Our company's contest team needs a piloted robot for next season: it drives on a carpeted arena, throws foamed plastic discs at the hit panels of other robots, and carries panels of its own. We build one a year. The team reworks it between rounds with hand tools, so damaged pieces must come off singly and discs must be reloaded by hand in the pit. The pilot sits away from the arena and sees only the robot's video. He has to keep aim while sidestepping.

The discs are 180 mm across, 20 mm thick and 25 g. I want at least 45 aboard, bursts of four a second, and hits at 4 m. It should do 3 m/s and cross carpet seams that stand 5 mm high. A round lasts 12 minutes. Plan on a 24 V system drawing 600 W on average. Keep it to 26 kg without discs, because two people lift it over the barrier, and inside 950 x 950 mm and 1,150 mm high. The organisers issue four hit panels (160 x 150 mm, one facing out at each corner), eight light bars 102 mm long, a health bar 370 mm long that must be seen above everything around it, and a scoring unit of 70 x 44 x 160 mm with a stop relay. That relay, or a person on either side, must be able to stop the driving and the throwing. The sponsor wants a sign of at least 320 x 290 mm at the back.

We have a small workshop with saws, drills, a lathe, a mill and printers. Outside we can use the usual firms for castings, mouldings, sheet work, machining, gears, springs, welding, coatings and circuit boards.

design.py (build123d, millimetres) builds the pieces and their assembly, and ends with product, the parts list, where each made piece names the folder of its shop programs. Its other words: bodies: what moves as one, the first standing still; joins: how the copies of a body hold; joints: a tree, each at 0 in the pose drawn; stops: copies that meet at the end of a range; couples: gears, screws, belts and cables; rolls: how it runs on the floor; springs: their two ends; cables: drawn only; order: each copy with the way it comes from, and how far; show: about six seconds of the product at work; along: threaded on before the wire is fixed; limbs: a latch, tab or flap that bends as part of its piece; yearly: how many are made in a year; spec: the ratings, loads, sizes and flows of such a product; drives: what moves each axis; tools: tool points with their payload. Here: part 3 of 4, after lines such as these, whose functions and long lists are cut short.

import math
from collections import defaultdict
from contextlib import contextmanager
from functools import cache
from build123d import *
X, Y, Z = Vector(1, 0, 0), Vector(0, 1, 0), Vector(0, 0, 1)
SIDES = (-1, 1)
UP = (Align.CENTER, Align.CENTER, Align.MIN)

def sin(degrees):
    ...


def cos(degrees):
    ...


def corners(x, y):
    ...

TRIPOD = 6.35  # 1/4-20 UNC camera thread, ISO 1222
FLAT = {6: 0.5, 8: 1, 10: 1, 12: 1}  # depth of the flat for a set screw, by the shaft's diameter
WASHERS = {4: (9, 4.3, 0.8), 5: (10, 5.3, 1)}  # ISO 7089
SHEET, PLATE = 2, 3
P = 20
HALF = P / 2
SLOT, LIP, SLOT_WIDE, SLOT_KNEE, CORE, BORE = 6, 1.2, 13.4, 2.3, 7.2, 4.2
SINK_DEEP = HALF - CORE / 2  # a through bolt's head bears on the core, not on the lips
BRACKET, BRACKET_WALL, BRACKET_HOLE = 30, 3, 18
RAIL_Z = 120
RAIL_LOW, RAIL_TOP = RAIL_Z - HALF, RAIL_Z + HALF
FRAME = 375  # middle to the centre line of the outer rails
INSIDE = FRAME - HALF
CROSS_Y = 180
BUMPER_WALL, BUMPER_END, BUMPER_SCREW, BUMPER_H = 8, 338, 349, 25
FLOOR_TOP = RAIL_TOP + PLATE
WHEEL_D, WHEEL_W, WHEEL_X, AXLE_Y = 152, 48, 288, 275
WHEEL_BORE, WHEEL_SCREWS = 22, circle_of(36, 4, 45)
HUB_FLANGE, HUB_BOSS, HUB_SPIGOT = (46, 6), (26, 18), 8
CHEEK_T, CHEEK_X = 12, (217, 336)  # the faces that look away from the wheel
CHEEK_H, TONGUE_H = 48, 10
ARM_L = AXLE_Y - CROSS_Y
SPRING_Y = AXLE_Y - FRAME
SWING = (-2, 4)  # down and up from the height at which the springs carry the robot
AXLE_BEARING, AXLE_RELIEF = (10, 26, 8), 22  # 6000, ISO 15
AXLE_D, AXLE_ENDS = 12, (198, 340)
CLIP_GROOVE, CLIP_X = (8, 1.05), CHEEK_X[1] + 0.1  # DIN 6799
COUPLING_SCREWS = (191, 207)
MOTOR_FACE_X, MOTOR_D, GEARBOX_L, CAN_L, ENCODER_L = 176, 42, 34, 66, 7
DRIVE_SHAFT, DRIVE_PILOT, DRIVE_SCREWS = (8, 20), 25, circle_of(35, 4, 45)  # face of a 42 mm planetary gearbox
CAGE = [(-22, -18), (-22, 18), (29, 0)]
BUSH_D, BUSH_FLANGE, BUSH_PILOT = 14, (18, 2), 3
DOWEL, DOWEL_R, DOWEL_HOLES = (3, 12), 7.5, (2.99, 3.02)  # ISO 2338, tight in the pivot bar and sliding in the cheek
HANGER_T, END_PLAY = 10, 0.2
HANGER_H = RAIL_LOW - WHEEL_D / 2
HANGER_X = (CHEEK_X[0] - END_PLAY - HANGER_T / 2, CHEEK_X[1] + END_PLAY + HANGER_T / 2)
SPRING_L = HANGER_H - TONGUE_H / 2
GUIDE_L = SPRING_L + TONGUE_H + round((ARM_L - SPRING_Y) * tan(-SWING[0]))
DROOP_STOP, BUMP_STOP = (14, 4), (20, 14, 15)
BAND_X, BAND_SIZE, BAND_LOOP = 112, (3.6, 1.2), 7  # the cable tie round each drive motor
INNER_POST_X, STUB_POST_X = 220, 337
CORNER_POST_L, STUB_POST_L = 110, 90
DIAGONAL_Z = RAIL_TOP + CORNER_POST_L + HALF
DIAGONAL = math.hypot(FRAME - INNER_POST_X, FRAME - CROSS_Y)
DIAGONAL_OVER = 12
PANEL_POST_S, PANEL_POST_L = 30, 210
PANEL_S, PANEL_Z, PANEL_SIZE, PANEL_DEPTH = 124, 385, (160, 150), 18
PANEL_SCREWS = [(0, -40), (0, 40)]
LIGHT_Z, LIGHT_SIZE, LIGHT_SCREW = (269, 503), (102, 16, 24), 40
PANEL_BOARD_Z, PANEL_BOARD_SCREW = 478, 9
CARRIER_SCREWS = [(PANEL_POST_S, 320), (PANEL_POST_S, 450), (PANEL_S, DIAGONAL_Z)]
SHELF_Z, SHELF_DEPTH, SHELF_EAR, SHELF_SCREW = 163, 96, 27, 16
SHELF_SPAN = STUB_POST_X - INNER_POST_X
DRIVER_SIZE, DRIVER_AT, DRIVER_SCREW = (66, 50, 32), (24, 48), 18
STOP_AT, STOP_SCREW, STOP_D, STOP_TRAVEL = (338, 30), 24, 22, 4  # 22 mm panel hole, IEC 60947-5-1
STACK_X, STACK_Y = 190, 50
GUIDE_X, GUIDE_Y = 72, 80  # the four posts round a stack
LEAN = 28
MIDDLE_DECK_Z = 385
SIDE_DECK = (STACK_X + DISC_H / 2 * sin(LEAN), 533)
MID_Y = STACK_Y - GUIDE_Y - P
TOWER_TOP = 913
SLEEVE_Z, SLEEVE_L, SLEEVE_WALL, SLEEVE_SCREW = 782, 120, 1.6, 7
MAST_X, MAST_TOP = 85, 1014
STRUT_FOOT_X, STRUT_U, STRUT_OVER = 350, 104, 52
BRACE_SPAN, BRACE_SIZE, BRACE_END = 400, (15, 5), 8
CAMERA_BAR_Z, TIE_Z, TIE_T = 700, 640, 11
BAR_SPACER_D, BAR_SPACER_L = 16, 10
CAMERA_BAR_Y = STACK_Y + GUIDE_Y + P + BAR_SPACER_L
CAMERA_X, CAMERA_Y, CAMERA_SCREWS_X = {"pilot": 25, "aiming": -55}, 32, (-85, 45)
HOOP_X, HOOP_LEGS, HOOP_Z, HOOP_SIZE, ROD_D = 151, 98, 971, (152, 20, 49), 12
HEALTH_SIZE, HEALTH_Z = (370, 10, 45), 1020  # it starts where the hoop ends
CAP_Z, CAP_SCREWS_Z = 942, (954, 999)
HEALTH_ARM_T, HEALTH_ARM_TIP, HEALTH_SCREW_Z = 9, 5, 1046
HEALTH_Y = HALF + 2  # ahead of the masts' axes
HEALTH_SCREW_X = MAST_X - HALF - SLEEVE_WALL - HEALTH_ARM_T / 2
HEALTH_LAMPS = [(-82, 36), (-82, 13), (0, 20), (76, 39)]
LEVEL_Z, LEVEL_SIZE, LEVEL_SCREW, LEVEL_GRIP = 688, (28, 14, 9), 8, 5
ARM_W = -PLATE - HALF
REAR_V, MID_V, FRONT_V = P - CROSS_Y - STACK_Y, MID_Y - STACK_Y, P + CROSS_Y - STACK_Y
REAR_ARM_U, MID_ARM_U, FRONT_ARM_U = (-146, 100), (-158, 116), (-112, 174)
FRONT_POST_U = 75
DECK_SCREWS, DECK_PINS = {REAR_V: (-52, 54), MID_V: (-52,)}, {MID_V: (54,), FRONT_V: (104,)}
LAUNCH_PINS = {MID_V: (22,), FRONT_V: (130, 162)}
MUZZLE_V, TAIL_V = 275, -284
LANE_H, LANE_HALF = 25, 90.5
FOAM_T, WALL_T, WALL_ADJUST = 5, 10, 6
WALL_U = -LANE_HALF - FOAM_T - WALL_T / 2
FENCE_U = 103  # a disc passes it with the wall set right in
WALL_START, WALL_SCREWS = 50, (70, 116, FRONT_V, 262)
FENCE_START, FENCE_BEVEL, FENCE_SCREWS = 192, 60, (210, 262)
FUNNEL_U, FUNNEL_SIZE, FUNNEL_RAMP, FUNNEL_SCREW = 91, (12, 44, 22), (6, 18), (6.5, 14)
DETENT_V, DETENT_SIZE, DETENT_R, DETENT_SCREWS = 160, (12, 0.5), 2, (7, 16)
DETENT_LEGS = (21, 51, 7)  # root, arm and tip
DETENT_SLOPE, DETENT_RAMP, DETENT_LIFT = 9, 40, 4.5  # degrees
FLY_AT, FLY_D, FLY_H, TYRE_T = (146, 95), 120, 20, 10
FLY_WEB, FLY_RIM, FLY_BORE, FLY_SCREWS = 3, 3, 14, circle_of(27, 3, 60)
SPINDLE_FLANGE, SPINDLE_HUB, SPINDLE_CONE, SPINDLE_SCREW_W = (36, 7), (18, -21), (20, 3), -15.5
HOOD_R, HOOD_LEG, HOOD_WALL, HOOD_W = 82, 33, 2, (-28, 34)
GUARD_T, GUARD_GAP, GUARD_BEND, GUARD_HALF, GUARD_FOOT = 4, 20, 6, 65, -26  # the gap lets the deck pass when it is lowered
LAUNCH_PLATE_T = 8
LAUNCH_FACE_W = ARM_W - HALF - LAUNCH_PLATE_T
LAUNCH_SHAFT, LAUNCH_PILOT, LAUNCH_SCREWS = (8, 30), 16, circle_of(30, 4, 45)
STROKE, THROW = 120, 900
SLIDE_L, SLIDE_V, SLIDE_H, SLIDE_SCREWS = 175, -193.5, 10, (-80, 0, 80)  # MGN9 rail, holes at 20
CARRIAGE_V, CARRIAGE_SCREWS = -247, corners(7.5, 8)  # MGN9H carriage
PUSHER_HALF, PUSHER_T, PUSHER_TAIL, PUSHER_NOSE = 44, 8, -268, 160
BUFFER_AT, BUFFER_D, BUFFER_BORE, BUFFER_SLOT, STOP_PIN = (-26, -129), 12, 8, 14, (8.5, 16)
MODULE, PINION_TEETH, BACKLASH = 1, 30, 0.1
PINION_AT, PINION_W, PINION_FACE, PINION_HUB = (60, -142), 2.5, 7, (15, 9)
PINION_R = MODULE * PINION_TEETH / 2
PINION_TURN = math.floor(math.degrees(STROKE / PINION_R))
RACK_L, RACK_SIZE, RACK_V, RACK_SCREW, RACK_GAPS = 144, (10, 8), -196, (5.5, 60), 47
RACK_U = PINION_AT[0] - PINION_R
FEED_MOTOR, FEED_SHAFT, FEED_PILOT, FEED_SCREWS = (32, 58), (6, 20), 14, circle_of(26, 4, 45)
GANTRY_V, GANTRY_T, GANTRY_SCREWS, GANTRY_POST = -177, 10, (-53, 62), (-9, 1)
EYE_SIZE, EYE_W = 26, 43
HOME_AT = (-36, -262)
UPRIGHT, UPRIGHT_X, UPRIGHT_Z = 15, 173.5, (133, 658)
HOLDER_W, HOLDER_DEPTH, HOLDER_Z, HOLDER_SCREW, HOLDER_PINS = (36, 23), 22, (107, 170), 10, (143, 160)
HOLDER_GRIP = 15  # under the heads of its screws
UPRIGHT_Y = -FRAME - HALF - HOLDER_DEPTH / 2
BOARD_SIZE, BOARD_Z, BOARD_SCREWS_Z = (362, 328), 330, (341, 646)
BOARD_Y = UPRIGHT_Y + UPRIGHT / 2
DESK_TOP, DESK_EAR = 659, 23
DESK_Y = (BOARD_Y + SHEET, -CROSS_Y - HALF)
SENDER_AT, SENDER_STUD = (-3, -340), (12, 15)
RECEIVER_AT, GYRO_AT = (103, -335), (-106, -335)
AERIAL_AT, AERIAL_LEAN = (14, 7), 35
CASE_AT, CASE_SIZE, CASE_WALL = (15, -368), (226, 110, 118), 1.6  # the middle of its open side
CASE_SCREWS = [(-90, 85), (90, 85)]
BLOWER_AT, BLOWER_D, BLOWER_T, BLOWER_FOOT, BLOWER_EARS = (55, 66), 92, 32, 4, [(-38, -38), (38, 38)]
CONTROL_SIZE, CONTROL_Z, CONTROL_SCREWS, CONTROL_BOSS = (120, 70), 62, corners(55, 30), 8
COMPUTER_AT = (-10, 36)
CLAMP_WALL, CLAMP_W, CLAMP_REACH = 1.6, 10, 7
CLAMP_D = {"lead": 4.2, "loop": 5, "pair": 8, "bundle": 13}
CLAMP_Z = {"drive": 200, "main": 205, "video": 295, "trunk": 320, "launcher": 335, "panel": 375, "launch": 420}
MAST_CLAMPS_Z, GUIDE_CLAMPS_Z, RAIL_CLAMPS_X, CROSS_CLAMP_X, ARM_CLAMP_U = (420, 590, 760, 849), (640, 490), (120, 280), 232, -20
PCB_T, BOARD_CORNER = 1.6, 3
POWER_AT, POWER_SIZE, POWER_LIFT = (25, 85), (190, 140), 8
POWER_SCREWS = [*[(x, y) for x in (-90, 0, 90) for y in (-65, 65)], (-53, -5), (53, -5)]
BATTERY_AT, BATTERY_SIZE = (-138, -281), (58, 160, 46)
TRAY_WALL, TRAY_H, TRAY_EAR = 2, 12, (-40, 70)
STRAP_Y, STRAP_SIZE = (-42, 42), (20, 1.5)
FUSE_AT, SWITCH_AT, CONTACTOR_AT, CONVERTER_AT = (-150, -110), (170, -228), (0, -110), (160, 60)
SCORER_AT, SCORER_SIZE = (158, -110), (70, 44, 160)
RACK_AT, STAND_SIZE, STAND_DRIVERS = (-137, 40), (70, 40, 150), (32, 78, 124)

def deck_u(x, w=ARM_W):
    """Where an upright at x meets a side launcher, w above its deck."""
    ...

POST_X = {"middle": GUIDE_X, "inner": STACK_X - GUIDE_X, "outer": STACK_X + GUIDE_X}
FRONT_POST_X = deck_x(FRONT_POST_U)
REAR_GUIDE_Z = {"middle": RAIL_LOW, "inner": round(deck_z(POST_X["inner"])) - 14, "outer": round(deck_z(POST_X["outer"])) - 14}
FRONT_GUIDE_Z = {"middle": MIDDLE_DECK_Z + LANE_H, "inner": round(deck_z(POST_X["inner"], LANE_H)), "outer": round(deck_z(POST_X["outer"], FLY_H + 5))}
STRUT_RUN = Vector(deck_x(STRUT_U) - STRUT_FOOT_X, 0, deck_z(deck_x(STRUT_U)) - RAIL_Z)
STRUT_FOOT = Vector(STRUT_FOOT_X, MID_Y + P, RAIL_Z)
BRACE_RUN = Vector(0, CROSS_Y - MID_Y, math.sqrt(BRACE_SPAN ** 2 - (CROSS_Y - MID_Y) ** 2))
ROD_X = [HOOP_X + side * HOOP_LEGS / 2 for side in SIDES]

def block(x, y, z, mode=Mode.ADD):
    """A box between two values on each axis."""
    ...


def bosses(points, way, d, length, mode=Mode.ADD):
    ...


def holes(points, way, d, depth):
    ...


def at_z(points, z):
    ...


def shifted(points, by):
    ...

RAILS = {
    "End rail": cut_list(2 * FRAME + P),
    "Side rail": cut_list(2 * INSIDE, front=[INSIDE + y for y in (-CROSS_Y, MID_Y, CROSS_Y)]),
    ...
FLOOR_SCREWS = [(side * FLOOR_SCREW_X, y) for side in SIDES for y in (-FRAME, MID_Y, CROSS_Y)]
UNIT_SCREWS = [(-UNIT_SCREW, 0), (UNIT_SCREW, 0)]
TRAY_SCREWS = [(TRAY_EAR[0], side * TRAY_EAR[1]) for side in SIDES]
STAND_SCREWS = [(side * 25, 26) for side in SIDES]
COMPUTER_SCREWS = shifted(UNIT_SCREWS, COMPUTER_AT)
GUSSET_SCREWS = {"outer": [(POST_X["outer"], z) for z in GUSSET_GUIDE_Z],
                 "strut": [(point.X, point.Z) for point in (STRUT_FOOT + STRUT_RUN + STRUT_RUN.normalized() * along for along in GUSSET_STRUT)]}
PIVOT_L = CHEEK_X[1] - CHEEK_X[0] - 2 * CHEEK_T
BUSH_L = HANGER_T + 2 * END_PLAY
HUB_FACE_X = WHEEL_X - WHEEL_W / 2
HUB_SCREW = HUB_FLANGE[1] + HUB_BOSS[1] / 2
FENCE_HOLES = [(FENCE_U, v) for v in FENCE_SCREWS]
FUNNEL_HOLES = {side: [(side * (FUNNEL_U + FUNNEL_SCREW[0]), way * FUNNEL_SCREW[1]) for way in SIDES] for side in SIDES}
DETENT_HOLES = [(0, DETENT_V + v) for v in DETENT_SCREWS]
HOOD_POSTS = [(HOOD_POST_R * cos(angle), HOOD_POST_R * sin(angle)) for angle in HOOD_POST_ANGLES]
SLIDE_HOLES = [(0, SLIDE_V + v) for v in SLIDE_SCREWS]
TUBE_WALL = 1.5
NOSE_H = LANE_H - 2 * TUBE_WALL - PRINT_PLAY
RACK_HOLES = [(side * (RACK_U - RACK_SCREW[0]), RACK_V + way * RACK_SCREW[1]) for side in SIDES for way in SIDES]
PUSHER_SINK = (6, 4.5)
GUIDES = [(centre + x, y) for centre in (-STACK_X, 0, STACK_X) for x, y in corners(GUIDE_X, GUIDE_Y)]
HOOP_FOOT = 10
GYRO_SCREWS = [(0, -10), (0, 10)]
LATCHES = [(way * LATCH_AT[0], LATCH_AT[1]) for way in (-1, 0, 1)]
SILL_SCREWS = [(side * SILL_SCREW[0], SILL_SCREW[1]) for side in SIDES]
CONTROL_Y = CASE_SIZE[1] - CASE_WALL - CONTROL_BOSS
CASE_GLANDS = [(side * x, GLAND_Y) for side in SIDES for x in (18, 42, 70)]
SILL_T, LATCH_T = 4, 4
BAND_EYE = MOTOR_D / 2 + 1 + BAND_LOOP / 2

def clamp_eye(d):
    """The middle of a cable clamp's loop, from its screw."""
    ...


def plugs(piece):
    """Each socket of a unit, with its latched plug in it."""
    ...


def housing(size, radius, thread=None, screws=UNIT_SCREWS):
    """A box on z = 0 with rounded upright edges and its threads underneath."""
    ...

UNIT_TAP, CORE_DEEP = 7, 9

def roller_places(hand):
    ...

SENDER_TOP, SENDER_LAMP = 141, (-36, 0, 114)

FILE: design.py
def make_video_sender():
    with BuildPart() as part:
        housing((38, 24, 16), 3, TRIPOD, [(0, 0)])
        for x, y, z in (((-28, 28), (-14, 14), (16, SENDER_TOP)), ((-42, 37), (-12, 12), (16, 48)), ((-49, -28), (-13, 13), (46, 114))):
            with BuildSketch(Plane.XY.offset(z[0])):
                with Locations((sum(x) / 2, 0)):
                    RectangleRounded(x[1] - x[0] + 2, y[1] - y[0], 3)
            extrude(amount=z[1] - z[0])
        block((-22, 8), (-14, -13), (SENDER_TOP - 14, SENDER_TOP - 3), Mode.SUBTRACT)
        block((-4, 14), (-17, -14), (44, SENDER_TOP - 18))
        bosses([(3, -14, 30)], -Y, 16, 6)
        with BuildSketch(Plane.XZ.offset(20)):
            Polygon((0, 27), (6, 27), (15, 36), (11, 39), (3, 33), (-5, 39), (-9, 36), align=None)
        extrude(amount=4)
        holes([SENDER_LAMP], -Z, 3, 3)
        plugs("Video sender")
    return part.part


def make_aerial():
    """Hinged above its base, it leans toward +x."""
    lean = Vector(sin(AERIAL_LEAN), 0, cos(AERIAL_LEAN))
    with BuildPart() as part:
        Cylinder(6, 32, align=UP)
        bosses([(0, -6.5, 32)], Y, 14, 13)
        with Locations(Plane((0, 0, 32), z_dir=lean)):
            Cone(5, 3.5, 100, align=UP)
    return part.part


def make_receiver():
    with BuildPart() as part:
        housing((56, 36, 48), 3, 3)
        block((16, 28), (-18, 18), (34, 48), Mode.SUBTRACT)
        plugs("Receiver")
    return part.part


def make_gyro():
    with BuildPart() as part:
        housing((32, 30, 12), 3, 3, GYRO_SCREWS)
        plugs("Gyro")
    return part.part


def make_pilot_camera():
    with BuildPart() as part:
        housing((44, 34, 44), 4, TRIPOD, [(0, 0)])
        bosses([(0, 17, 24)], Y, 30, 28)
        holes([(0, 45, 24)], -Y, 24, 3)
        plugs("Pilot camera")
    return part.part


def make_aiming_camera():
    with BuildPart() as part:
        with BuildSketch(Plane.XZ):
            with Locations((0, 12.5)):
                SlotOverall(90, 25)
        extrude(amount=12.5, both=True)
        holes([(x, 12.5, 12.5) for x in (-28, -12, 22, 34)], -Y, 9, 1.5)
        holes([(0, 0, 0)], Z, TRIPOD, UNIT_TAP)
        plugs("Aiming camera")
    return part.part


# ---------------------------------------------------------------- where the copies go, and in which order

class Station:
    """A place in the robot with three directions of its own. A mirrored station takes the same pieces, turned over."""

    def __init__(self, origin=(0, 0, 0), u=X, v=Y, w=Z):
        self.origin, self.axes = Vector(origin), (u, v, w)
        self.hand = round(u.cross(v).dot(w))

    def way(self, direction):
        return sum((axis * part for axis, part in zip(self.axes, Vector(direction))), Vector()).normalized()

    def point(self, at):
        return sum((axis * part for axis, part in zip(self.axes, Vector(at))), self.origin)

    def place(self, at, z=Z, x=None):
        x = x if x is not None else Y if abs(z.X) > 0.9 else X
        return Plane(self.point(at), x_dir=self.way(x), z_dir=self.way(z)).location

    def flat(self, at, thickness, x=X, y=Y):
        """For a plate drawn in x and y that fills the room from at to thickness along x cross y."""
        normal = x.cross(y)
        return self.place(at, normal, x) if self.hand > 0 else self.place(Vector(at) + normal * thickness, -normal, x)


ROBOT = Station()
HALVES = {"left": Station(u=-X), "right": Station()}
QUARTERS = {f"{end} {side}": Station(u=X * sx, v=Y * sy) for end, sy in (("rear", -1), ("front", 1)) for side, sx in (("left", -1), ("right", 1))}
WHEELS = {name: Station(at.point((0, AXLE_Y, WHEEL_D / 2)), at.way(X), at.way(-Y)) for name, at in QUARTERS.items()}
DIAGONALS = {name: Station(at.point((INNER_POST_X, FRAME, 0)), at.way((FRAME - INNER_POST_X, CROSS_Y - FRAME, 0)), Z, at.way((FRAME - CROSS_Y, FRAME - INNER_POST_X, 0)))
             for name, at in QUARTERS.items()}
LAUNCHERS = {"middle": Station((0, STACK_Y, MIDDLE_DECK_Z), -X),
             **{name: Station(at.point((SIDE_DECK[0], STACK_Y, SIDE_DECK[1])), at.way((cos(LEAN), 0, sin(LEAN))), Y, at.way((-sin(LEAN), 0, cos(LEAN)))) for name, at in HALVES.items()}}
FLOOR = Station((0, 0, FLOOR_TOP))
CASE = Station((*CASE_AT, FLOOR_TOP))

places, bodies, slot_nuts, units, eyes = defaultdict(list), {"frame": []}, {}, {}, {}
order, joins, joints, stops, couples, springs, limbs, drives, tools, tyres = [], [], [], [], [], [], [], [], [], []
benches = [order]


def add_copy(piece, place, body="frame"):
    places[piece].append(place)
    copy = f"{piece}-{len(places[piece])}"
    bodies.setdefault(body, []).append(copy)
    return copy


def place_of(copy):
    piece, _, number = copy.rpartition("-")
    return places[piece][int(number) - 1]


def step(copies, way=None, travel=60):
    """way is the direction that they come from, or a list of moves outward from their place."""
    benches[-1].append({"put": copies} | ({} if way is None else {"path": way} if isinstance(way, list) else {"from": way, "travel": travel}))


def put(piece, place, way=None, travel=60, body="frame"):
    step([copy := add_copy(piece, place, body)], way, travel)
    return copy


@contextmanager
def bench(name, way=None, travel=60):
    """What is put inside this block is built aside, and then comes in as one."""
    benches.append([])
    yield
    steps = benches.pop()
    benches[-1].append({"group": name, "steps": steps})
    step([f"@{name}"], way, travel)


def rail(piece, place, way=None, travel=60):
    """A length of profile; its slot nuts are slid in from the end before it is fitted."""
    copy = add_copy(piece, place)
    slot_nuts[copy] = []
    with bench(f"{copy} with its nuts", way, travel):
        step([copy])
        step(slot_nuts[copy], Plane(place).z_dir, RAILS[piece]["length"] + P)
    return copy


# Screws that clamp metal and have no lock nut go in with medium threadlocker, in the profile M5 at 2 N m and M4 at 1.5.
# Those that clamp plastic take no threadlocker but a nylon patch or a lock nut, M5 at 0.5 N m, M4 at 0.3 and M3 at 0.15: 15 MPa at most under the head.
def fasten(piece, at, points, way, body="frame", travel=None):
    """Screws, nuts or spacers whose faces look the given way."""
    length = float(piece.rpartition("x")[2]) if "x" in piece else 5
    step(copies := [add_copy(piece, at.place(point, way), body) for point in points], at.way(way), travel or length + 6)
    return copies


def bolt(piece, at, points, way, grip, host, travel=None):
    """Screws through a grip into slot nuts in the host's groove."""
    along = Plane(place_of(host)).z_dir
    for point in points:
        seat = Plane(at.point(Vector(point) - way * grip), x_dir=along, z_dir=at.way(way))
        slot_nuts[host].append(add_copy("Slot nut " + piece.split()[-1][:2], seat.location))
    return fasten(piece, at, points, way, travel=travel)


def washers(d, at, points, way):
    """Gives the points on their faces."""
    fasten(f"Washer M{d}", at, points, way)
    return [Vector(point) + way * WASHERS[d][2] for point in points]


def bolt_sheet(at, points, way, host):
    """Thin sheet takes a washer, which keeps the screw off the slot's floor."""
    bolt("Button screw M5x8", at, washers(5, at, points, way), way, SHEET + WASHERS[5][2], host)


def bolt_across(at, points, way, host, length=25, spacer=0):
    """Through a profile, at points of its axis, and through slot nuts in the one that it crosses, into the seats in that one's core."""
    bolt(f"Cap screw M5x{length}", at, [Vector(point) + way * CORE / 2 for point in points], way, P - SINK_DEEP + spacer, host, length + 10)


def bolt_into_end(at, points, way):
    """Through a profile, at points of its axis, into the tapped end of what butts on it."""
    fasten("Cap screw M5x25", at, [Vector(point) + way * CORE / 2 for point in points], way, travel=35)


def set_screw(d, length, at, point, way, shaft, body):
    """Bears on the flat of a shaft, at a point of its axis."""
    fasten(f"Set screw M{d}x{length}", at, [Vector(point) + way * (shaft / 2 - FLAT[shaft] + length)], way, body)


def clamp(name, size, at, point, way, toward, host):
    """A cable clamp on the profile whose axis passes the point; its loop lies toward one side of its screw."""
    d, foot = CLAMP_D[size], Vector(point) + way * HALF
    put(f"Cable clamp {d:.0f}", place := at.place(foot, way, toward), at.way(way), 20)
    bolt("Button screw M4x6", at, [foot + way * CLAMP_WALL], way, CLAMP_WALL, host)
    eyes[name] = Plane(place * Pos(clamp_eye(d)))


def bracket(at, corner, first, second):
    """An angle between two profiles; each is given with the way its leg runs along it."""
    (host_a, leg_a), (host_b, leg_b) = first, second
    put("Corner bracket", at.place(corner, leg_b, leg_a), at.way(leg_b), 40)
    bolt("Button screw M5x8", at, [Vector(corner) + leg_a * BRACKET_HOLE + leg_b * BRACKET_WALL], leg_b, BRACKET_WALL, host_a, BRACKET + 8)
    bolt("Button screw M5x8", at, [Vector(corner) + leg_b * BRACKET_HOLE + leg_a * BRACKET_WALL], leg_a, BRACKET_WALL, host_b, BRACKET + 8)


def bracketed_post(piece, at, foot, way, host):
    """A short post gets its bracket on the bench, and is then screwed down on a rail."""
    corner = Vector(foot) + way * HALF
    with bench(f"{piece}-{len(places[piece]) + 1} with its bracket", Z):
        post = rail(piece, at.place(foot))
        put("Corner bracket", at.place(corner, Z, way), at.way(way), 40)
        bolt("Button screw M5x8", at, [corner + Z * BRACKET_HOLE + way * BRACKET_WALL], way, BRACKET_WALL, post, BRACKET + 8)
    bolt("Button screw M5x8", at, [corner + way * BRACKET_HOLE + Z * BRACKET_WALL], Z, BRACKET_WALL, host, BRACKET + 8)
    return post


def bearing(size, at, point, way, fixed, turning):
    step(rings := [add_copy(f"Bearing {size} outer ring", at.place(point, way), fixed), add_copy(f"Bearing {size} inner ring", at.place(point, way), turning)], at.way(way), 45)
    return rings


def joint(name, kind, on, at, point, axis, **more):
    joints.append({"name": name, "type": kind, "on": on, "moves": name, "at": at.point(point), "axis": axis, **more})


def build_chassis():
    """Five rails across and two along, with a bumper on each corner."""
    rails = {"left": rail("Side rail", ROBOT.place((-FRAME, -INSIDE, RAIL_Z), Y, -X))}
    for name, piece, y in (("rear cross", "Rear cross rail", -CROSS_Y), ("middle", "Middle rail", MID_Y), ("front cross", "Front cross rail", CROSS_Y)):
        rails[name] = rail(piece, ROBOT.place((-INSIDE, y, RAIL_Z), X, Z), X)
        bolt_into_end(ROBOT, [(-FRAME, y, RAIL_Z)], -X)
    rails["right"] = rail("Side rail", ROBOT.place((FRAME, -INSIDE, RAIL_Z), Y, X), X)
    bolt_into_end(ROBOT, [(FRAME, y, RAIL_Z) for y in (-CROSS_Y, MID_Y, CROSS_Y)], X)
    for end, side in (("rear", -1), ("front", 1)):
        rails[end] = rail("End rail", ROBOT.place((-FRAME - HALF, side * FRAME, RAIL_Z), X, Z), Y * side)
    for name, at in QUARTERS.items():
        end, side = name.split()
        bracket(at, (INSIDE, INSIDE, RAIL_Z), (rails[end], -X), (rails[side], -Y))
        bracket(at, (INSIDE, CROSS_Y - HALF, RAIL_Z), (rails[end + " cross"], -X), (rails[side], -Y))
        put("Bumper", at.place((FRAME, FRAME, RAIL_LOW - PLATE), Z, X if at.hand > 0 else Y), -Z, 40)
        bolt("Button screw M5x8", at, [(BUMPER_SCREW, FRAME + HALF + PLATE, RAIL_Z)], Y, PLATE, rails[end])
        bolt("Button screw M5x8", at, [(FRAME + HALF + PLATE, BUMPER_SCREW, RAIL_Z)], X, PLATE, rails[side])
        bolt("Button screw M5x8", at, [(FRAME, FRAME, RAIL_LOW - PLATE)], -Z, PLATE, rails[end])
    for side, at in HALVES.items():
        clamp((f"rear {side}", "drive"), "bundle", at, (CROSS_CLAMP_X, -CROSS_Y, RAIL_Z), Z, X, rails["rear cross"])
        for x in RAIL_CLAMPS_X:
            clamp((side, "stop", x), "loop", at, (x, MID_Y, RAIL_Z), -Z, Y, rails["middle"])
    put("Floor", ROBOT.place((0, 0, RAIL_TOP)), Z)
    for name, y in (("rear", -FRAME), ("middle", MID_Y), ("front cross", CROSS_Y)):
        bolt("Button screw M5x8", FLOOR, [point for point in FLOOR_SCREWS if point[1] == y], Z, PLATE, rails[name])
    return rails


def build_brace(at, rail_below, post):
    """From a bracket on the middle rail up to the side of a front post."""
    corner, thick = Vector(FRONT_POST_X + HALF, MID_Y, RAIL_TOP), BRACE_SIZE[1]
    foot = corner + Z * BRACKET_HOLE
    put("Corner bracket", at.place(corner, Z, -X), Z, 40)
    bolt("Button screw M5x8", at, [corner - X * BRACKET_HOLE + Z * BRACKET_WALL], Z, BRACKET_WALL, rail_below, BRACKET + 8)
    put("Brace", at.place(foot, X, BRACE_RUN), at.way(X), 20)
    fasten("Button screw M5x16", at, [foot - X * BRACKET_WALL], -X)
    fasten("Lock nut M5", at, [foot + X * thick], X)
    bolt("Button screw M5x10", at, [foot + BRACE_RUN + X * thick], X, thick, post)


def build_posts(rails):
    """The uprights that stand on the chassis, with the clamps for the leads that pass them."""
    posts, along = {}, STRUT_RUN.normalized()
    for side, at in HALVES.items():
        with bench(f"{side} mast", Z):
            posts[side, "mast"] = mast = rail("Mast", at.place((MAST_X, -CROSS_Y, RAIL_TOP), Z, -Y))
            for which in ("main", "trunk"):
                clamp((side, which), "pair", at, (MAST_X, -CROSS_Y, CLAMP_Z[which]), Y, Z, mast)
            if side == "right":
                for z in MAST_CLAMPS_Z:
                    clamp(("health", z), "lead", at, (MAST_X, -CROSS_Y, z), X, -Y, mast)
                for z in MAST_CLAMPS_Z[:2]:
                    clamp(("pilot", z), "lead", at, (MAST_X, -CROSS_Y, z), -Y, -X, mast)
        bolt_into_end(at, [(MAST_X, -CROSS_Y, RAIL_Z)], -Z)
        bracket(at, (MAST_X - HALF, -CROSS_Y, RAIL_TOP), (rails["rear cross"], -X), (mast, Z))
        with bench(f"{side} tower post", Z):
            posts[side, "middle"] = tower = rail("Tower post", at.place((GUIDE_X, MID_Y + P, RAIL_LOW), Z, Y))
            clamp((side, "board"), "pair", at, (GUIDE_X, MID_Y + P, CLAMP_Z["main"]), -X, Z, tower)
            if side == "right":
                clamp("launcher", "bundle", at, (GUIDE_X, MID_Y + P, CLAMP_Z["launcher"]), Y, -Z, tower)
                clamp("video", "pair", at, (GUIDE_X, MID_Y + P, CLAMP_Z["video"]), X, -Z, tower)
        bolt_across(at, [(GUIDE_X, MID_Y + P, RAIL_Z)], Y, rails["middle"])
        with bench(f"{side} front post", Z):
            posts[side, "front"] = front = rail("Side front post", at.place((FRONT_POST_X, CROSS_Y, RAIL_TOP)))
            for which, size in (("drive", "bundle"), ("trunk", "lead")):
                clamp((f"front {side}", which), size, at, (FRONT_POST_X, CROSS_Y, CLAMP_Z[which]), -X, -Z, front)
        bolt_into_end(at, [(FRONT_POST_X, CROSS_Y, RAIL_Z)], -Z)
        bracket(at, (FRONT_POST_X + HALF, CROSS_Y, RAIL_TOP), (rails["front cross"], X), (front, Z))
        build_brace(at, rails["middle"], front)
        posts[side, "strut"] = strut = rail("Strut", at.place(STRUT_FOOT - along * HALF, along, Y), Z, 120)
        bolt_across(at, [STRUT_FOOT], Y, rails["middle"], 18)  # the foot may slide until the strut's head is bolted
        clamp((side, "launch"), "pair", at, STRUT_FOOT + along * (CLAMP_Z["launch"] - RAIL_Z), Y, along, strut)
    posts["middle", "front"] = rail("Middle front post", ROBOT.place((-FRONT_POST_U, CROSS_Y, RAIL_TOP)), Z)
    bolt_into_end(ROBOT, [(-FRONT_POST_U, CROSS_Y, RAIL_Z)], -Z)
    return posts


def floor_unit(piece, spot, *moving):
    """A bought unit on the floor, with two screws from below."""
    place = FLOOR.place(spot)
    step(copies := [add_copy(piece, place), *[add_copy(part, place, body) for part, body in moving]], Z)
    units[piece] = copies[0]
    fasten("Button screw M4x8", FLOOR, at_z(shifted(UNIT_SCREWS, spot), -PLATE), -Z)
    return copies


def build_electrics():
    for piece, spot in (("Main fuse", FUSE_AT), ("Contactor", CONTACTOR_AT), ("Converter", CONVERTER_AT), ("Scoring unit", SCORER_AT)):
        floor_unit(piece, spot)
    switch = floor_unit("Main switch", SWITCH_AT, ("Switch key", "switch key"))
    joint("switch key", "hinge", "frame", FLOOR, SWITCH_AT, Z, range=[0, 90], holds_by=switch)

    screws = shifted(POWER_SCREWS, POWER_AT)
    fasten("Board spacer", FLOOR, screws, Z)
    units["Power board"] = put("Power board", FLOOR.place((*POWER_AT, POWER_LIFT)), Z)
    fasten("Cap screw M3x20", FLOOR, at_z(screws, POWER_LIFT + PCB_T), Z)
    fasten("Lock nut M3", FLOOR, at_z(screws, -PLATE), -Z)

    stand = Station((*RACK_AT, FLOOR_TOP))
    with bench("driver stand", Z):
        put("Driver stand", stand.place((0, 0, 0)))
        for name, z in zip(("right", "middle", "left"), STAND_DRIVERS):
            units[name, "driver"] = put("Launcher driver", stand.place((0, 0, z), -Y, X), -Y)
            fasten("Button screw M3x6", stand, [(x, SHEET, z) for x, _ in UNIT_SCREWS], Y)
    fasten("Button screw M4x12", stand, at_z(STAND_SCREWS, SHEET), Z)
    fasten("Lock nut M4", stand, at_z(STAND_SCREWS, -PLATE), -Z)

    tray = Station((*BATTERY_AT, FLOOR_TOP))
    put("Battery tray", tray.place((0, 0, 0)), Z)
    fasten("Button screw M4x12", tray, at_z(TRAY_SCREWS, PLATE), Z)
    fasten("Lock nut M4", tray, at_z(TRAY_SCREWS, -PLATE), -Z)
    units["Battery"] = put("Battery", tray.place((0, 0, TRAY_WALL)), Z)
    straps = [add_copy("Battery strap", tray.place((0, y, 0))) for y in STRAP_Y]
    order.append({"put": straps, "in_place": "threaded"})


def build_case():
    side = CASE_SIZE[0] / 2
    with bench("case", Z):
        put("Case", CASE.place((0, 0, 0)))
        fasten("Grommet", CASE, at_z(CASE_GLANDS, CASE_SIZE[2]), Z)
        units["Blower"] = put("Blower", CASE.place((side, *BLOWER_AT), X, Y), X)
        fasten("Button screw M4x12", CASE, [(side + BLOWER_FOOT, y, z) for y, z in shifted(BLOWER_EARS, BLOWER_AT)], X)
        fasten("Lock nut M4", CASE, [(side - CASE_WALL, y, z) for y, z in shifted(BLOWER_EARS, BLOWER_AT)], -X, travel=7)
        units["Controller board"] = put("Controller board", CASE.place((0, CONTROL_Y, CONTROL_Z), -Y, X), -Y, 120)
        fasten("Tapping screw 2.9x9.5", CASE, [(x, CONTROL_Y - PCB_T, CONTROL_Z + z) for x, z in CONTROL_SCREWS], -Y)
    fasten("Lock nut M4", CASE, at_z(CASE_SCREWS, CASE_WALL), Z)
    fasten("Button screw M4x12", CASE, at_z(CASE_SCREWS, -PLATE), -Z)
    units["Computer"] = put("Computer", CASE.place((*COMPUTER_AT, CASE_WALL)), -Y, 100)
    fasten("Button screw M3x10", CASE, at_z(COMPUTER_SCREWS, -PLATE), -Z)
    put("Case face", CASE.place((0, 0, 0), -Y, X), -Y)
    put("Case window", CASE.place((0, -SHEET, 0), -Y, X), -Y)
    put("Case sill", CASE.place((0, -2 * SHEET, 0), -Y, X), -Y)
    fasten("Tapping screw 2.9x16", CASE, [(x, -2 * SHEET - SILL_T, z) for x, z in SILL_SCREWS], -Y)
    step([add_copy("Case latch", CASE.place((x, -2 * SHEET, z), -Y, X)) for x, z in LATCHES], -Y)
    fasten("Tapping screw 2.9x16", CASE, [(x, -2 * SHEET - LATCH_T, z) for x, z in LATCHES], -Y)

def build_drive(name, rails):
    """A sprung swing arm with its wheel and gearmotor."""
    at, arm, wheel = WHEELS[name], f"{name} arm", f"{name} wheel"
    end, out = name.split()[0], at.way(X)
    inner, outer = CHEEK_X
    on_axle = lambda x: at.place((x, 0, 0), X, Z)
    across = lambda x, points: [(x, y, z) for y, z in points]
    seats = [Vector(face, SPRING_Y, TONGUE_H / 2) - way * CHEEK_T / 2 for face, way in zip(CHEEK_X, (-X, X))]
    bumps = fasten("Bump stop", at, [seat + Z * SPRING_L for seat in seats], -Z, travel=20)
    joins.extend([bump, rails[end], "glue"] for bump in bumps)
    with bench(f"{name} drive", -Z, 170):
        put("Axle", on_axle(0), body=wheel)
        with bench(f"{name} wheel and hub", out, 130):
            hub = add_copy("Mecanum hub right" if at.hand < 0 else "Mecanum hub left", on_axle(WHEEL_X), wheel)
            rollers = [add_copy("Mecanum roller", on_axle(WHEEL_X) * place, f"{name} roller {k}") for k, place in enumerate(roller_places(-at.hand), 1)]
            step([hub, *rollers])
            put("Wheel hub", on_axle(HUB_FACE_X), -out, body=wheel)
            fasten("Cap screw M4x16", at, [(HUB_FACE_X - HUB_FLANGE[1], y, z) for z, y in WHEEL_SCREWS], -X, wheel)
        set_screw(6, 8, at, (HUB_FACE_X - HUB_SCREW, 0, 0), Z, AXLE_D, wheel)
        cheeks = []
        for face, way in ((inner, -X), (outer, X)):
            cheeks.append(put("Cheek", at.place((face, 0, 0), way, Y), at.way(way), body=arm))
            rings = bearing(6000, at, Vector(face, 0, 0) - way * AXLE_BEARING[2], way, arm, wheel)
            joins.append([rings[1], f"Axle-{len(places['Axle'])}", "press"])
            if face == inner:
                with bench(f"{name} pivot bar", out):
                    bar = put("Pivot bar", at.place(((inner + outer) / 2, ARM_L, 0), X, -Y), body=arm)
                    for side in SIDES:
                        foot = ((inner + outer + side * (PIVOT_L - DOWEL[1])) / 2, ARM_L - DOWEL_R, 0)
                        joins.append([put("Dowel 3x12", at.place(foot, X * side), out * side, 20, arm), bar, "press"])
        put("Axle clip", at.place((CLIP_X, 0, 0), X, Z), -Z, 20, wheel)
        joins.append([f"Axle clip-{len(places['Axle clip'])}", f"Axle-{len(places['Axle'])}", "snap"])
        put("Coupling", on_axle(inner), -out, body=wheel)
        set_screw(6, 8, at, (COUPLING_SCREWS[1], 0, 0), Z, AXLE_BEARING[0], wheel)
        fasten("Cage spacer", at, across(inner, CAGE), -X, arm)
        with bench(f"{name} gearmotor", -out):
            motor = [add_copy("Drive gearbox", on_axle(MOTOR_FACE_X), arm), add_copy("Drive motor", on_axle(MOTOR_FACE_X), arm), add_copy("Drive output", on_axle(MOTOR_FACE_X), wheel)]
            step(motor)
            put("Drive plate", at.flat((MOTOR_FACE_X, 0, 0), PLATE, Y, Z), out, body=arm)
            fasten("Button screw M4x8", at, across(MOTOR_FACE_X + PLATE, DRIVE_SCREWS), X, arm)
        fasten("Cap screw M4x50", at, across(MOTOR_FACE_X, CAGE), -X, arm)
        set_screw(6, 8, at, (COUPLING_SCREWS[0], 0, 0), Z, DRIVE_SHAFT[0], wheel)
        coils = []
        for face, way, hanger, seat in zip(CHEEK_X, (-X, X), HANGER_X, seats):
            put("Hanger", at.place(Vector(hanger, ARM_L, 0) + way * HANGER_T / 2, way, Z), at.way(way))
            put("Pivot bush", at.place((face, ARM_L, 0), way), at.way(way), body=arm)
            fasten("Button screw M6x30", at, [Vector(face, ARM_L, 0) + way * (BUSH_L + BUSH_FLANGE[1])], way, arm)
            coils.append(put("Suspension spring", at.place(seat), Z))
            put("Spring guide", at.place(seat + Z * SPRING_L), Z)
    bolt_into_end(at, [(x, ARM_L, HANGER_H + HALF) for x in HANGER_X], Z)
    rests = fasten("Droop stop", at, [seat + Z * (SPRING_L - GUIDE_L) for seat in seats], -Z)
    bolt("Cap screw M5x55", at, [seat + Z * (SPRING_L - GUIDE_L - DROOP_STOP[1]) for seat in seats], -Z, GUIDE_L + DROOP_STOP[1], rails[end])
    band = add_copy("Cable tie", place := at.place((BAND_X, 0, 0), X, Y), arm)
    order.append({"put": [band], "in_place": "tied"})
    joins.append([band, motor[1], "tie"])
    eyes[name, "motor"] = Plane(place * Pos(-BAND_EYE, 0, 0) * Rot(90, 0, 0))

    joint(arm, "hinge", "frame", at, (WHEEL_X, ARM_L, 0), X * -at.way(Y).Y, range=list(SWING))
    joint(wheel, "hinge", arm, at, (WHEEL_X, 0, 0), -X)
    for k, roller in enumerate(rollers, 1):
        pin = Plane(place_of(roller))
        joint(f"{name} roller {k}", "hinge", wheel, ROBOT, pin.origin, pin.z_dir)
    stops.extend({"joint": arm, "at": angle, "between": [cheeks[0], stop]} for angle, stop in zip(SWING, (rests[0], bumps[0])))
    springs.extend({"copy": coil, "from": [arm, at.point(seat)], "to": ["frame", at.point(seat + Z * SPRING_L)]} for coil, seat in zip(coils, seats))
    drives.append({"joint": wheel, "by": [motor[0], motor[2]], "rated": 3, "peak": 6.5, "speed": 470 * 6})
    tyres.append([wheel, *rollers])
    units[name, "motor"] = motor[1]


def build_launch_motor(name):
    """Its own two bearings carry the launch wheel."""
    deck, wheel = LAUNCHERS[name], f"{name} launch wheel"
    at, up = Station(deck.point(FLY_AT), *deck.axes), deck.way(Z)
    motor = [add_copy("Launch motor", at.place((0, 0, LAUNCH_FACE_W))), add_copy("Launch rotor", at.place((0, 0, LAUNCH_FACE_W)), wheel)]
    step(motor)
    put("Launch plate", deck.flat((0, 0, LAUNCH_FACE_W), LAUNCH_PLATE_T), up)
    fasten("Cap screw M4x14", at, at_z(LAUNCH_SCREWS, LAUNCH_FACE_W + LAUNCH_PLATE_T), Z)
    put("Spindle", at.place((0, 0, 0)), up, body=wheel)
    set_screw(5, 6, at, (0, 0, SPINDLE_SCREW_W), X, LAUNCH_SHAFT[0], wheel)
    joint(wheel, "hinge", "frame", at, (0, 0, 0), up * -at.hand)
    drives.append({"joint": wheel, "by": motor, "rated": 0.3, "peak": 0.7, "speed": 6000 * 6})
    units[name, "launch"] = motor[0]


def build_arms(name, posts):
    """The three bars on which a launcher's deck lies, and the launch motor's plate under two of them."""
    at = LAUNCHERS[name]
    bar = lambda piece, u, v, way: rail(piece, at.place((u, v, ARM_W), X, way), way, 50)
    if name == "middle":
        mid = bar("Tower bar", -GUIDE_X - HALF, MID_V, -Y)
        for side, sign in (("left", 1), ("right", -1)):
            bolt_across(at, [(sign * GUIDE_X, MID_V, ARM_W)], -Y, posts[side, "middle"])
        rear = bar("Mast bar", -MAST_X - HALF, REAR_V, Y)
        bolt_across(at, [(sign * MAST_X, REAR_V - P, ARM_W) for sign in SIDES], -Y, rear)
    else:
        mid = bar("Middle arm", MID_ARM_U[0], MID_V, -Y)
        bolt_across(at, [(deck_u(GUIDE_X), MID_V, ARM_W)], -Y, posts[name, "middle"])
        bolt_across(at, [(STRUT_U, MID_V, ARM_W)], -Y, posts[name, "strut"])
        half, face = HALVES[name], POST_X["inner"] - HALF
        guide = lambda which, way: rail(f"{which.title()} rear guide", half.place((POST_X[which], MID_Y + P, REAR_GUIDE_Z[which])), way)
        with bench(f"{name} guide with its sensor", Y):
            posts[name, "inner"] = guide("inner", None)
            sensor = [add_copy("Level sensor", half.place((face, MID_Y + P, LEVEL_Z), -X, Z)), add_copy("Level lamp", half.place((face - LEVEL_SIZE[2] / 2, MID_Y + P - LEVEL_SIZE[1] / 2, LEVEL_Z), -Y))]
            step(sensor, half.way(-X))
            bolt("Button screw M4x10", half, [(face - LEVEL_GRIP, MID_Y + P, LEVEL_Z - LEVEL_SCREW)], -X, LEVEL_GRIP, posts[name, "inner"])
            units[name, "level"] = sensor[0]
        posts[name, "outer"] = guide("outer", Y)
        for which in ("inner", "outer"):
            bolt_across(at, [(deck_u(POST_X[which]), MID_V, ARM_W)], -Y, posts[name, which])
        put("Gusset", half.flat((0, MID_Y + HALF, 0), SHEET, X, Z), -Y, 20)
        for which, row in GUSSET_SCREWS.items():
            bolt("Button screw M4x6", half, [(x, MID_Y + HALF - SHEET, z) for x, z in row], -Y, SHEET, posts[name, which])
        rear = bar("Rear arm", REAR_ARM_U[0], REAR_V, Y)
        bolt_across(at, [(deck_u(MAST_X), REAR_V - P, ARM_W)], -Y, rear)
    clamp((name, "tail"), "pair", at, (ARM_CLAMP_U, MID_V, ARM_W), -Z, -X, mid)
    under = lambda v, arm: bolt("Button screw M5x20", at, [(u, v, LAUNCH_FACE_W) for u in LAUNCH_PINS[v]], -Z, LAUNCH_PLATE_T, arm)
    with bench(f"{name} front arm and launch motor", [Y * 30, Z * 700]):
        build_launch_motor(name)
        front = bar("Front arm", FRONT_ARM_U[0], FRONT_V, Y)
        if name == "middle":
            under(FRONT_V, front)
        else:
            put(f"{name.title()} hood guard", at.place((*FLY_AT, LAUNCH_FACE_W)), at.way(-Z), 80)
            bolt("Button screw M5x25", at, [(u, FRONT_V, LAUNCH_FACE_W - GUARD_T) for u in LAUNCH_PINS[FRONT_V]], -Z, LAUNCH_PLATE_T + GUARD_T, front)
    bolt_across(at, [(FRONT_POST_U, FRONT_V, ARM_W)], Y, posts[name, "front"])
    under(MID_V, mid)
    return {REAR_V: rear, MID_V: mid, FRONT_V: front}


def build_feed(name):
    """The pusher on its ball rail, with rack, pinion and sensors."""
    at, pusher, pinion = LAUNCHERS[name], f"{name} pusher", f"{name} pinion"
    up = at.way(Z)
    slide = [add_copy("Slide rail", at.place((0, SLIDE_V, 0))), add_copy("Slide carriage", at.place((0, CARRIAGE_V, 0)), pusher)]
    step(slide, up)
    fasten("Cap screw M3x6", at, at_z(SLIDE_HOLES, 3), Z)
    pin = put("Stop pin", at.place((*BUFFER_AT, 0)), up)
    fasten("Button screw M4x10", at, [(*BUFFER_AT, -PLATE)], -Z)
    joins.append([buffer := put("Buffer", at.place((*BUFFER_AT, 0)), up), pin, "press"])
    units[name, "home"] = put("Home sensor", at.place((*HOME_AT, 0), Z, X * at.hand), up)
    fasten("Button screw M3x8", at, [(*HOME_AT, -PLATE)], -Z)

    gap = (PINION_AT[1] - RACK_V) % (math.pi * MODULE)
    turn = 180 + math.degrees(gap / PINION_R)
    flat = Vector(cos(turn), sin(turn), 0)
    motor = [add_copy("Feed motor", at.place((*PINION_AT, -PLATE))), add_copy("Feed output", at.place((*PINION_AT, -PLATE), Z, flat), pinion)]
    step(motor, -up)
    fasten("Button screw M3x8", at, at_z(shifted(FEED_SCREWS, PINION_AT), 0), Z)
    gear = put("Pinion", at.place((*PINION_AT, PINION_W), Z, flat), up, body=pinion)
    set_screw(4, 5, at, (*PINION_AT, PINION_W + PINION_FACE + PINION_HUB[1] / 2), flat, FEED_SHAFT[0], pinion)

    top = SLIDE_H + PUSHER_T
    rack = put("Rack", at.place((RACK_U, RACK_V, SLIDE_H - RACK_SIZE[1])), up, body=pusher)
    plate = put("Pusher", at.place((0, 0, top), Z, X * at.hand), up, body=pusher)
    fasten("Cap screw M3x6", at, at_z(shifted(CARRIAGE_SCREWS, (0, CARRIAGE_V)), top - PUSHER_SINK[1]), Z, pusher)
    fasten("Cap screw M3x10", at, at_z([hole for hole in RACK_HOLES if hole[0] > 0], top - PUSHER_SINK[1]), Z, pusher)

    put("Gantry", at.flat((0, GANTRY_V + GANTRY_T / 2, 0), GANTRY_T, X, Z), up)
    fasten("Tapping screw 2.9x9.5", at, [(u, GANTRY_V, -PLATE) for u in GANTRY_SCREWS], -Z)
    units[name, "eye"] = put("Disc sensor", at.place((GANTRY_POST[1] + EYE_SIZE / 2, GANTRY_V, EYE_W), Z, X * at.hand), up)
    fasten("Cap screw M3x16", at, [(GANTRY_POST[0], GANTRY_V, EYE_W)], -X)

    # The driver runs each stroke to its far end before it homes, so that no disc is left half fed; the first one after a stop waits until the pilot orders a throw
    joint(pinion, "hinge", "frame", at, (*PINION_AT, 0), up * -at.hand, range=[0, PINION_TURN])
    joint(pusher, "slide", "frame", at, (0, CARRIAGE_V, SLIDE_H / 2), Y, range=[0, STROKE])
    couples.append({"follows": pusher, "drive": pinion, "ratio": math.radians(PINION_R), "between": [rack, gear]})
    stops.extend({"joint": pusher, "at": end, "between": [plate, buffer]} for end in (0, STROKE))
    drives.append({"joint": pinion, "by": motor, "rated": 0.4, "peak": 1.2, "speed": 330 * 6})
    units[name, "feed"] = motor[0]


def build_launch_wheel(name):
    """With the lid off, three screws free the wheel, and it comes out upward."""
    deck, wheel = LAUNCHERS[name], f"{name} launch wheel"
    at, up = Station(deck.point(FLY_AT), *deck.axes), deck.way(Z)
    with bench(f"{name} wheel and tyre", up, 40):
        core = put("Launch wheel", at.place((0, 0, 0)), body=wheel)
        joins.append([put("Launch tyre", at.place((0, 0, 0)), up, body=wheel), core, "overmould"])
    fasten("Cap screw M4x10", at, at_z(FLY_SCREWS, FLY_WEB), Z, wheel, 40)
    put("Hood", at.place((0, 0, 0)), up, 70)
    put("Level lid" if name == "middle" else "Leaning lid", deck.flat((0, 0, HOOD_W[1]), SHEET), up, 20)
    fasten("Button screw M4x45", at, washers(4, at, at_z(HOOD_POSTS, HOOD_W[1] + SHEET), Z), Z)
    fasten("Lock nut M4", at, at_z(HOOD_POSTS, -PLATE), -Z, travel=90)


def build_lane(name):
    """Funnels, wall and fence, and over them the cover with the detent."""
    at = LAUNCHERS[name]
    up, cover = at.way(Z), LANE_H + SHEET
    for side in SIDES if name == "middle" else SIDES[:1]:  # a leaning deck needs only the lower one
        put("Disc funnel", at.place((side * FUNNEL_U, 0, 0), Y * -side * at.hand, X * side), up)
        fasten("Tapping screw 2.9x9.5", at, at_z(FUNNEL_HOLES[side], -PLATE), -Z)
    with bench(f"{name} lane wall", up):
        wall = put("Lane wall", at.place((WALL_U, WALL_START, LANE_H / 2), Y, Z))
        joins.append([put("Wall nose", at.flat((WALL_U, WALL_START, (LANE_H - NOSE_H) / 2), NOSE_H), -Y, 20), wall, "glue"])
        joins.append([put("Wall foam", at.place((WALL_U + WALL_T / 2, (WALL_START + MUZZLE_V) / 2, LANE_H / 2), X, Y), at.way(X), 20), wall, "glue"])
    put("Lane fence", at.place((FENCE_U, FENCE_START, LANE_H / 2), Y, Z * at.hand), up)
    with bench(f"{name} lane cover", up):
        put("Lane cover", at.flat((0, 0, LANE_H), SHEET))
        leaf = put("Detent", at.place((0, DETENT_V, LANE_H - DETENT_SIZE[1]), Z, -Y), -up, 20)
        fasten("Button screw M3x8", at, at_z(DETENT_HOLES, LANE_H - DETENT_SIZE[1]), -Z)
        fasten("Lock nut M3", at, at_z(DETENT_HOLES, cover), Z)
    # The pushed disc lifts the leaf by its ramp
    limbs.append({"name": f"{name} detent", "of": leaf, "box": [[0, -LANE_H, -LANE_H], [sum(DETENT_LEGS), LANE_H, LANE_H]],
                  "at": at.point((0, DETENT_V, LANE_H - DETENT_SIZE[1] / 2)), "axis": up.cross(Y), "range": [0, DETENT_LIFT]})
    first, screws = (WALL_U, WALL_SCREWS[0]), [*[(WALL_U, v) for v in WALL_SCREWS[1::2]], *FENCE_HOLES]
    fasten("Button screw M4x35", at, at_z([first], LANE_H), Z)
    fasten("Button screw M4x40", at, washers(4, at, at_z(screws, cover), Z), Z)
    fasten("Lock nut M4", at, at_z([first, *screws], -PLATE), -Z)


def build_launcher(name, arms):
    at = LAUNCHERS[name]
    with bench(f"{name} launcher", Z, 700):
        put("Deck", at.flat((0, 0, -PLATE), PLATE))
        build_feed(name)
        build_lane(name)
    for screw, rows in (("Button screw M5x16", DECK_PINS), ("Button screw M5x8", DECK_SCREWS)):
        for v, row in rows.items():
            bolt(screw, at, [(u, v, 0) for u in row], Z, PLATE, arms[v])
    head = washers(4, at, washers(4, at, [(WALL_U, FRONT_V, LANE_H)], Z), Z)
    bolt("Button screw M4x35", at, head, Z, head[0].Z + PLATE, arms[FRONT_V])
    build_launch_wheel(name)


def sleeve_on(post, at, x, y):
    out = Y if y > STACK_Y else -Y
    put("Guide sleeve", at.place((x, y, SLEEVE_Z), Z, out), Z, 150)
    bolt("Button screw M4x6", at, [Vector(x, y, SLEEVE_Z + SLEEVE_SCREW) + out * (HALF + SLEEVE_WALL)], out, SLEEVE_WALL, post)


def build_magazines(posts):
    """The front guides hang on the camera bar and end a gate's height above the decks."""
    front, bar_y, face = STACK_Y + GUIDE_Y, CAMERA_BAR_Y, POST_X["outer"] + HALF
    guides = {}
    with bench("front guides", Z, 520):
        bar = rail("Camera bar", ROBOT.place((-POST_X["outer"] - HALF, bar_y, CAMERA_BAR_Z), X, Y))
        for side, at in HALVES.items():
            for which, x in POST_X.items():
                put("Bar spacer", at.place((x, front + HALF, CAMERA_BAR_Z), Y), -Y, 20)
                guides[side, which] = rail(f"{which.title()} front guide", at.place((x, front, FRONT_GUIDE_Z[which])), -Y)
                bolt_across(at, [(x, bar_y, CAMERA_BAR_Z)], Y, guides[side, which], 35, BAR_SPACER_L)
                sleeve_on(guides[side, which], at, x, front)
            put("Side tie", at.place((face, STACK_Y, TIE_Z), Z, -Y * at.hand), at.way(X))
            bolt("Button screw M5x16", at, [(face + TIE_T, front, TIE_Z)], X, TIE_T, guides[side, "outer"])
        for z in GUIDE_CLAMPS_Z:
            clamp(("video", z), "pair", ROBOT, (GUIDE_X, front, z), Y, -X, guides["right", "middle"])
        step([add_copy("Hoop rod", ROBOT.place((x, bar_y, CAMERA_BAR_Z + HALF))) for x in ROD_X], Z)
        bolt_into_end(ROBOT, [(x, bar_y, CAMERA_BAR_Z) for x in ROD_X], -Z)
        desk = Station((0, bar_y, CAMERA_BAR_Z + HALF))
        put("Camera plate", desk.place((0, 0, 0)), Y)
        bolt("Button screw M5x8", desk, [(x, 0, PLATE) for x in CAMERA_SCREWS_X], Z, PLATE, bar)
        for which, x in CAMERA_X.items():
            units[which] = put(f"{which.title()} camera", desk.place((x, CAMERA_Y, PLATE)), Y)
            fasten("Tripod screw 6.35x8", desk, [(x, CAMERA_Y, 0)], -Z)
    for side, at in HALVES.items():
        bolt("Button screw M5x16", at, [(face + TIE_T, MID_Y + P, TIE_Z)], X, TIE_T, posts[side, "outer"])
        for which, x in POST_X.items():
            sleeve_on(posts[side, which], at, x, MID_Y + P)
    top = Station((0, STACK_Y, TOWER_TOP))
    put("Top plate", top.place((0, 0, 0)), Z, 80)
    fasten("Button screw M5x12", top, at_z(GUIDES, SHEET), Z)
    put("Hoop", ROBOT.place((HOOP_X, bar_y + HOOP_SIZE[1] / 2, HOOP_Z), -Y, X), Z)
    fasten("Cap screw M5x20", ROBOT, [(x, bar_y, HOOP_Z + HOOP_FOOT) for x in ROD_X], Z, travel=70)


def build_corner(name, rails):
    """Posts, driver shelf and the diagonal frame with its hit panel."""
    at, frame = QUARTERS[name], DIAGONALS[name]
    end, side = name.split()
    out = frame.way(Z)
    inner = bracketed_post("Corner post", at, (INNER_POST_X, FRAME, RAIL_TOP), X, rails[end])
    stub = bracketed_post("Stub post", at, (STUB_POST_X, FRAME, RAIL_TOP), -X, rails[end])
    joins.append([put("Red cap", at.place((STUB_POST_X, FRAME, RAIL_TOP + STUB_POST_L)), Z, 20), stub, "press"])
    bracketed_post("Corner post", at, (FRAME, CROSS_Y, RAIL_TOP), Y, rails[side])

    shelf = Station(at.point((INNER_POST_X + SHELF_SPAN / 2, INSIDE, SHELF_Z)), at.way(X), at.way(-Y))
    put("Driver shelf", shelf.place((0, 0, 0), Z, X * shelf.hand), Z, 100)
    for host, way in ((inner, -1), (stub, 1)):
        bolt_sheet(shelf, [(way * SHELF_SPAN / 2, SHEET, SHELF_SCREW)], Y, host)
    units[name, "driver"] = put("Drive driver", shelf.place((-DRIVER_AT[0], DRIVER_AT[1], SHEET)), Z)
    fasten("Button screw M3x6", shelf, [(-DRIVER_AT[0], DRIVER_AT[1] + way * DRIVER_SCREW, 0) for way in SIDES], -Z)

    face = HALF + PLATE
    with bench(f"{name} hit panel", out, 150):
        bar = rail("Diagonal bar", frame.place((-DIAGONAL_OVER, DIAGONAL_Z, 0), X, Y))
        joins.append([put("Black cap", frame.place((-DIAGONAL_OVER, DIAGONAL_Z, 0), -X, Y), frame.way(-X), 20), bar, "press"])
        post = rail("Panel post", frame.place((PANEL_POST_S, DIAGONAL_Z + HALF, 0), Y, X), Z)
        bolt_into_end(frame, [(PANEL_POST_S, DIAGONAL_Z, 0)], -Y)
        clamp((name, "panel"), "lead", frame, (PANEL_POST_S, CLAMP_Z["panel"], 0), -Z, X, post)
        put("Panel carrier", frame.flat((0, 0, HALF), PLATE), out)
        bolt("Button screw M5x8", frame, at_z(CARRIER_SCREWS[:2], face), Z, PLATE, post)
        bolt("Button screw M5x8", frame, at_z(CARRIER_SCREWS[2:], face), Z, PLATE, bar)
        units[name, "panel"] = put("Hit panel", frame.place((PANEL_S, PANEL_Z, face)), out)
        fasten("Button screw M4x8", frame, at_z(shifted(PANEL_SCREWS, (PANEL_S, PANEL_Z)), HALF), -Z)
        for which, z in zip(("lower", "upper"), LIGHT_Z):
            units[name, which] = put("Light bar", frame.place((PANEL_S, z, face)), out)
            fasten("Button screw M3x8", frame, [(PANEL_S + way * LIGHT_SCREW, z, HALF) for way in SIDES], -Z)
        units[name, "board"] = put("Panel board", frame.place((PANEL_S, PANEL_BOARD_Z, HALF), -Z), -out)
        fasten("Button screw M3x8", frame, [(PANEL_S + way * PANEL_BOARD_SCREW, PANEL_BOARD_Z, face) for way in SIDES], Z)
    bolt_into_end(frame, [(s, DIAGONAL_Z, 0) for s in (0, DIAGONAL)], Y)


def build_stop_button(side, rails):
    at, name = Station(HALVES[side].point((*STOP_AT, RAIL_TOP)), HALVES[side].way(X)), f"{side} stop button"
    put("Stop plate", at.place((0, 0, 0)), Z)
    bolt("Button screw M5x8", at, [(FRAME - STOP_AT[0], way * STOP_SCREW, PLATE) for way in SIDES], Z, PLATE, rails[side])
    button = [add_copy("Stop button", at.place((0, 0, PLATE))), add_copy("Stop mushroom", at.place((0, 0, PLATE)), name)]
    step(button, Z)
    put("Stop nut", at.place((0, 0, 0), -Z), -Z)
    joint(name, "slide", "frame", at, (0, 0, 10), -Z, range=[0, STOP_TRAVEL], holds_by=button)
    units[side, "stop"] = button[0]


def build_rear(rails, posts):
    """Health bar, sponsor board, and the shelf with the radios."""
    for side, at in HALVES.items():
        face = MAST_X - HALF - SLEEVE_WALL
        put("Mast cap", at.place((MAST_X, -CROSS_Y, CAP_Z), Z, -X), Z, 90)
        put("Health arm", at.flat((face - HEALTH_ARM_T, -CROSS_Y, 0), HEALTH_ARM_T, Y, Z), -Y)
        bolt("Button screw M5x16", at, [(face - HEALTH_ARM_T, -CROSS_Y, z) for z in CAP_SCREWS_Z], -X, HEALTH_ARM_T + SLEEVE_WALL, posts[side, "mast"])
    bar = Station((0, HEALTH_Y - CROSS_Y, HEALTH_Z))
    health = [add_copy("Health bar", bar.place((0, 0, 0))), *[add_copy("Health lamp", bar.place((x, 0, z), -Y)) for x, z in HEALTH_LAMPS]]
    step(health, Y, 40)
    units["Health bar"] = health[0]
    joins.extend([lamp, health[0], "press"] for lamp in health[1:])  # the lamps come soldered into the bar
    fasten("Button screw M4x10", bar, [(side * HEALTH_SCREW_X, -HEALTH_ARM_TIP, HEALTH_SCREW_Z - HEALTH_Z) for side in SIDES], -Y)

    desk = Station((0, 0, DESK_TOP))
    with bench("sender shelf", -Y, 240):
        put("Sender shelf", desk.place((0, 0, 0)))
        put("Sender stud", desk.place(SENDER_AT), Z)
        sender = Station(desk.point((*SENDER_AT, SENDER_STUD[1])))
        copies = [add_copy("Video sender", sender.place((0, 0, 0))), *[add_copy("Aerial", sender.place((x, y, SENDER_TOP), Z, X * math.copysign(1, y))) for x, y in corners(*AERIAL_AT)]]
        step([*copies, lamp := add_copy("Sender lamp", sender.place(SENDER_LAMP))], Z)
        joins.append([lamp, copies[0], "press"])
        units["Video sender"] = copies[0]
        fasten("Tripod screw 6.35x22", desk, [(*SENDER_AT, -SHEET)], -Z)
        for piece, spot, screws in (("Receiver", RECEIVER_AT, UNIT_SCREWS), ("Gyro", GYRO_AT, GYRO_SCREWS)):
            units[piece] = put(piece, desk.place(spot), Z)
            fasten("Button screw M3x6", desk, at_z(shifted(screws, spot), -SHEET), -Z)
    for side, at in HALVES.items():
        bolt_sheet(at, [(MAST_X, DESK_Y[1] - SHEET, BOARD_SCREWS_Z[1])], -Y, posts[side, "mast"])
    put("Sponsor board", ROBOT.place((0, BOARD_Y + SHEET, 0), -Y, X), -Y)
    for side in SIDES:
        at = Station((side * UPRIGHT_X, UPRIGHT_Y, 0))
        put("Upright holder", at.place((0, 0, 0)), -Y)
        bolt("Cap screw M5x20", at, [(way * HOLDER_SCREW, HOLDER_DEPTH / 2 - HOLDER_GRIP, RAIL_Z) for way in SIDES], -Y, HOLDER_GRIP, rails["rear"])
        put("Upright", at.place((0, 0, UPRIGHT_Z[0])), Z)
        fasten("Tapping screw 2.9x9.5", at, [(0, -HOLDER_DEPTH / 2, z) for z in HOLDER_PINS], -Y)
        fasten("Button screw M4x12", at, [(0, UPRIGHT / 2 - TUBE_WALL, z) for z in BOARD_SCREWS_Z], -Y, travel=32)
        fasten("Lock nut M4", at, [(0, UPRIGHT / 2 + layers * SHEET, z) for layers, z in zip((1, 2), BOARD_SCREWS_Z)], Y)
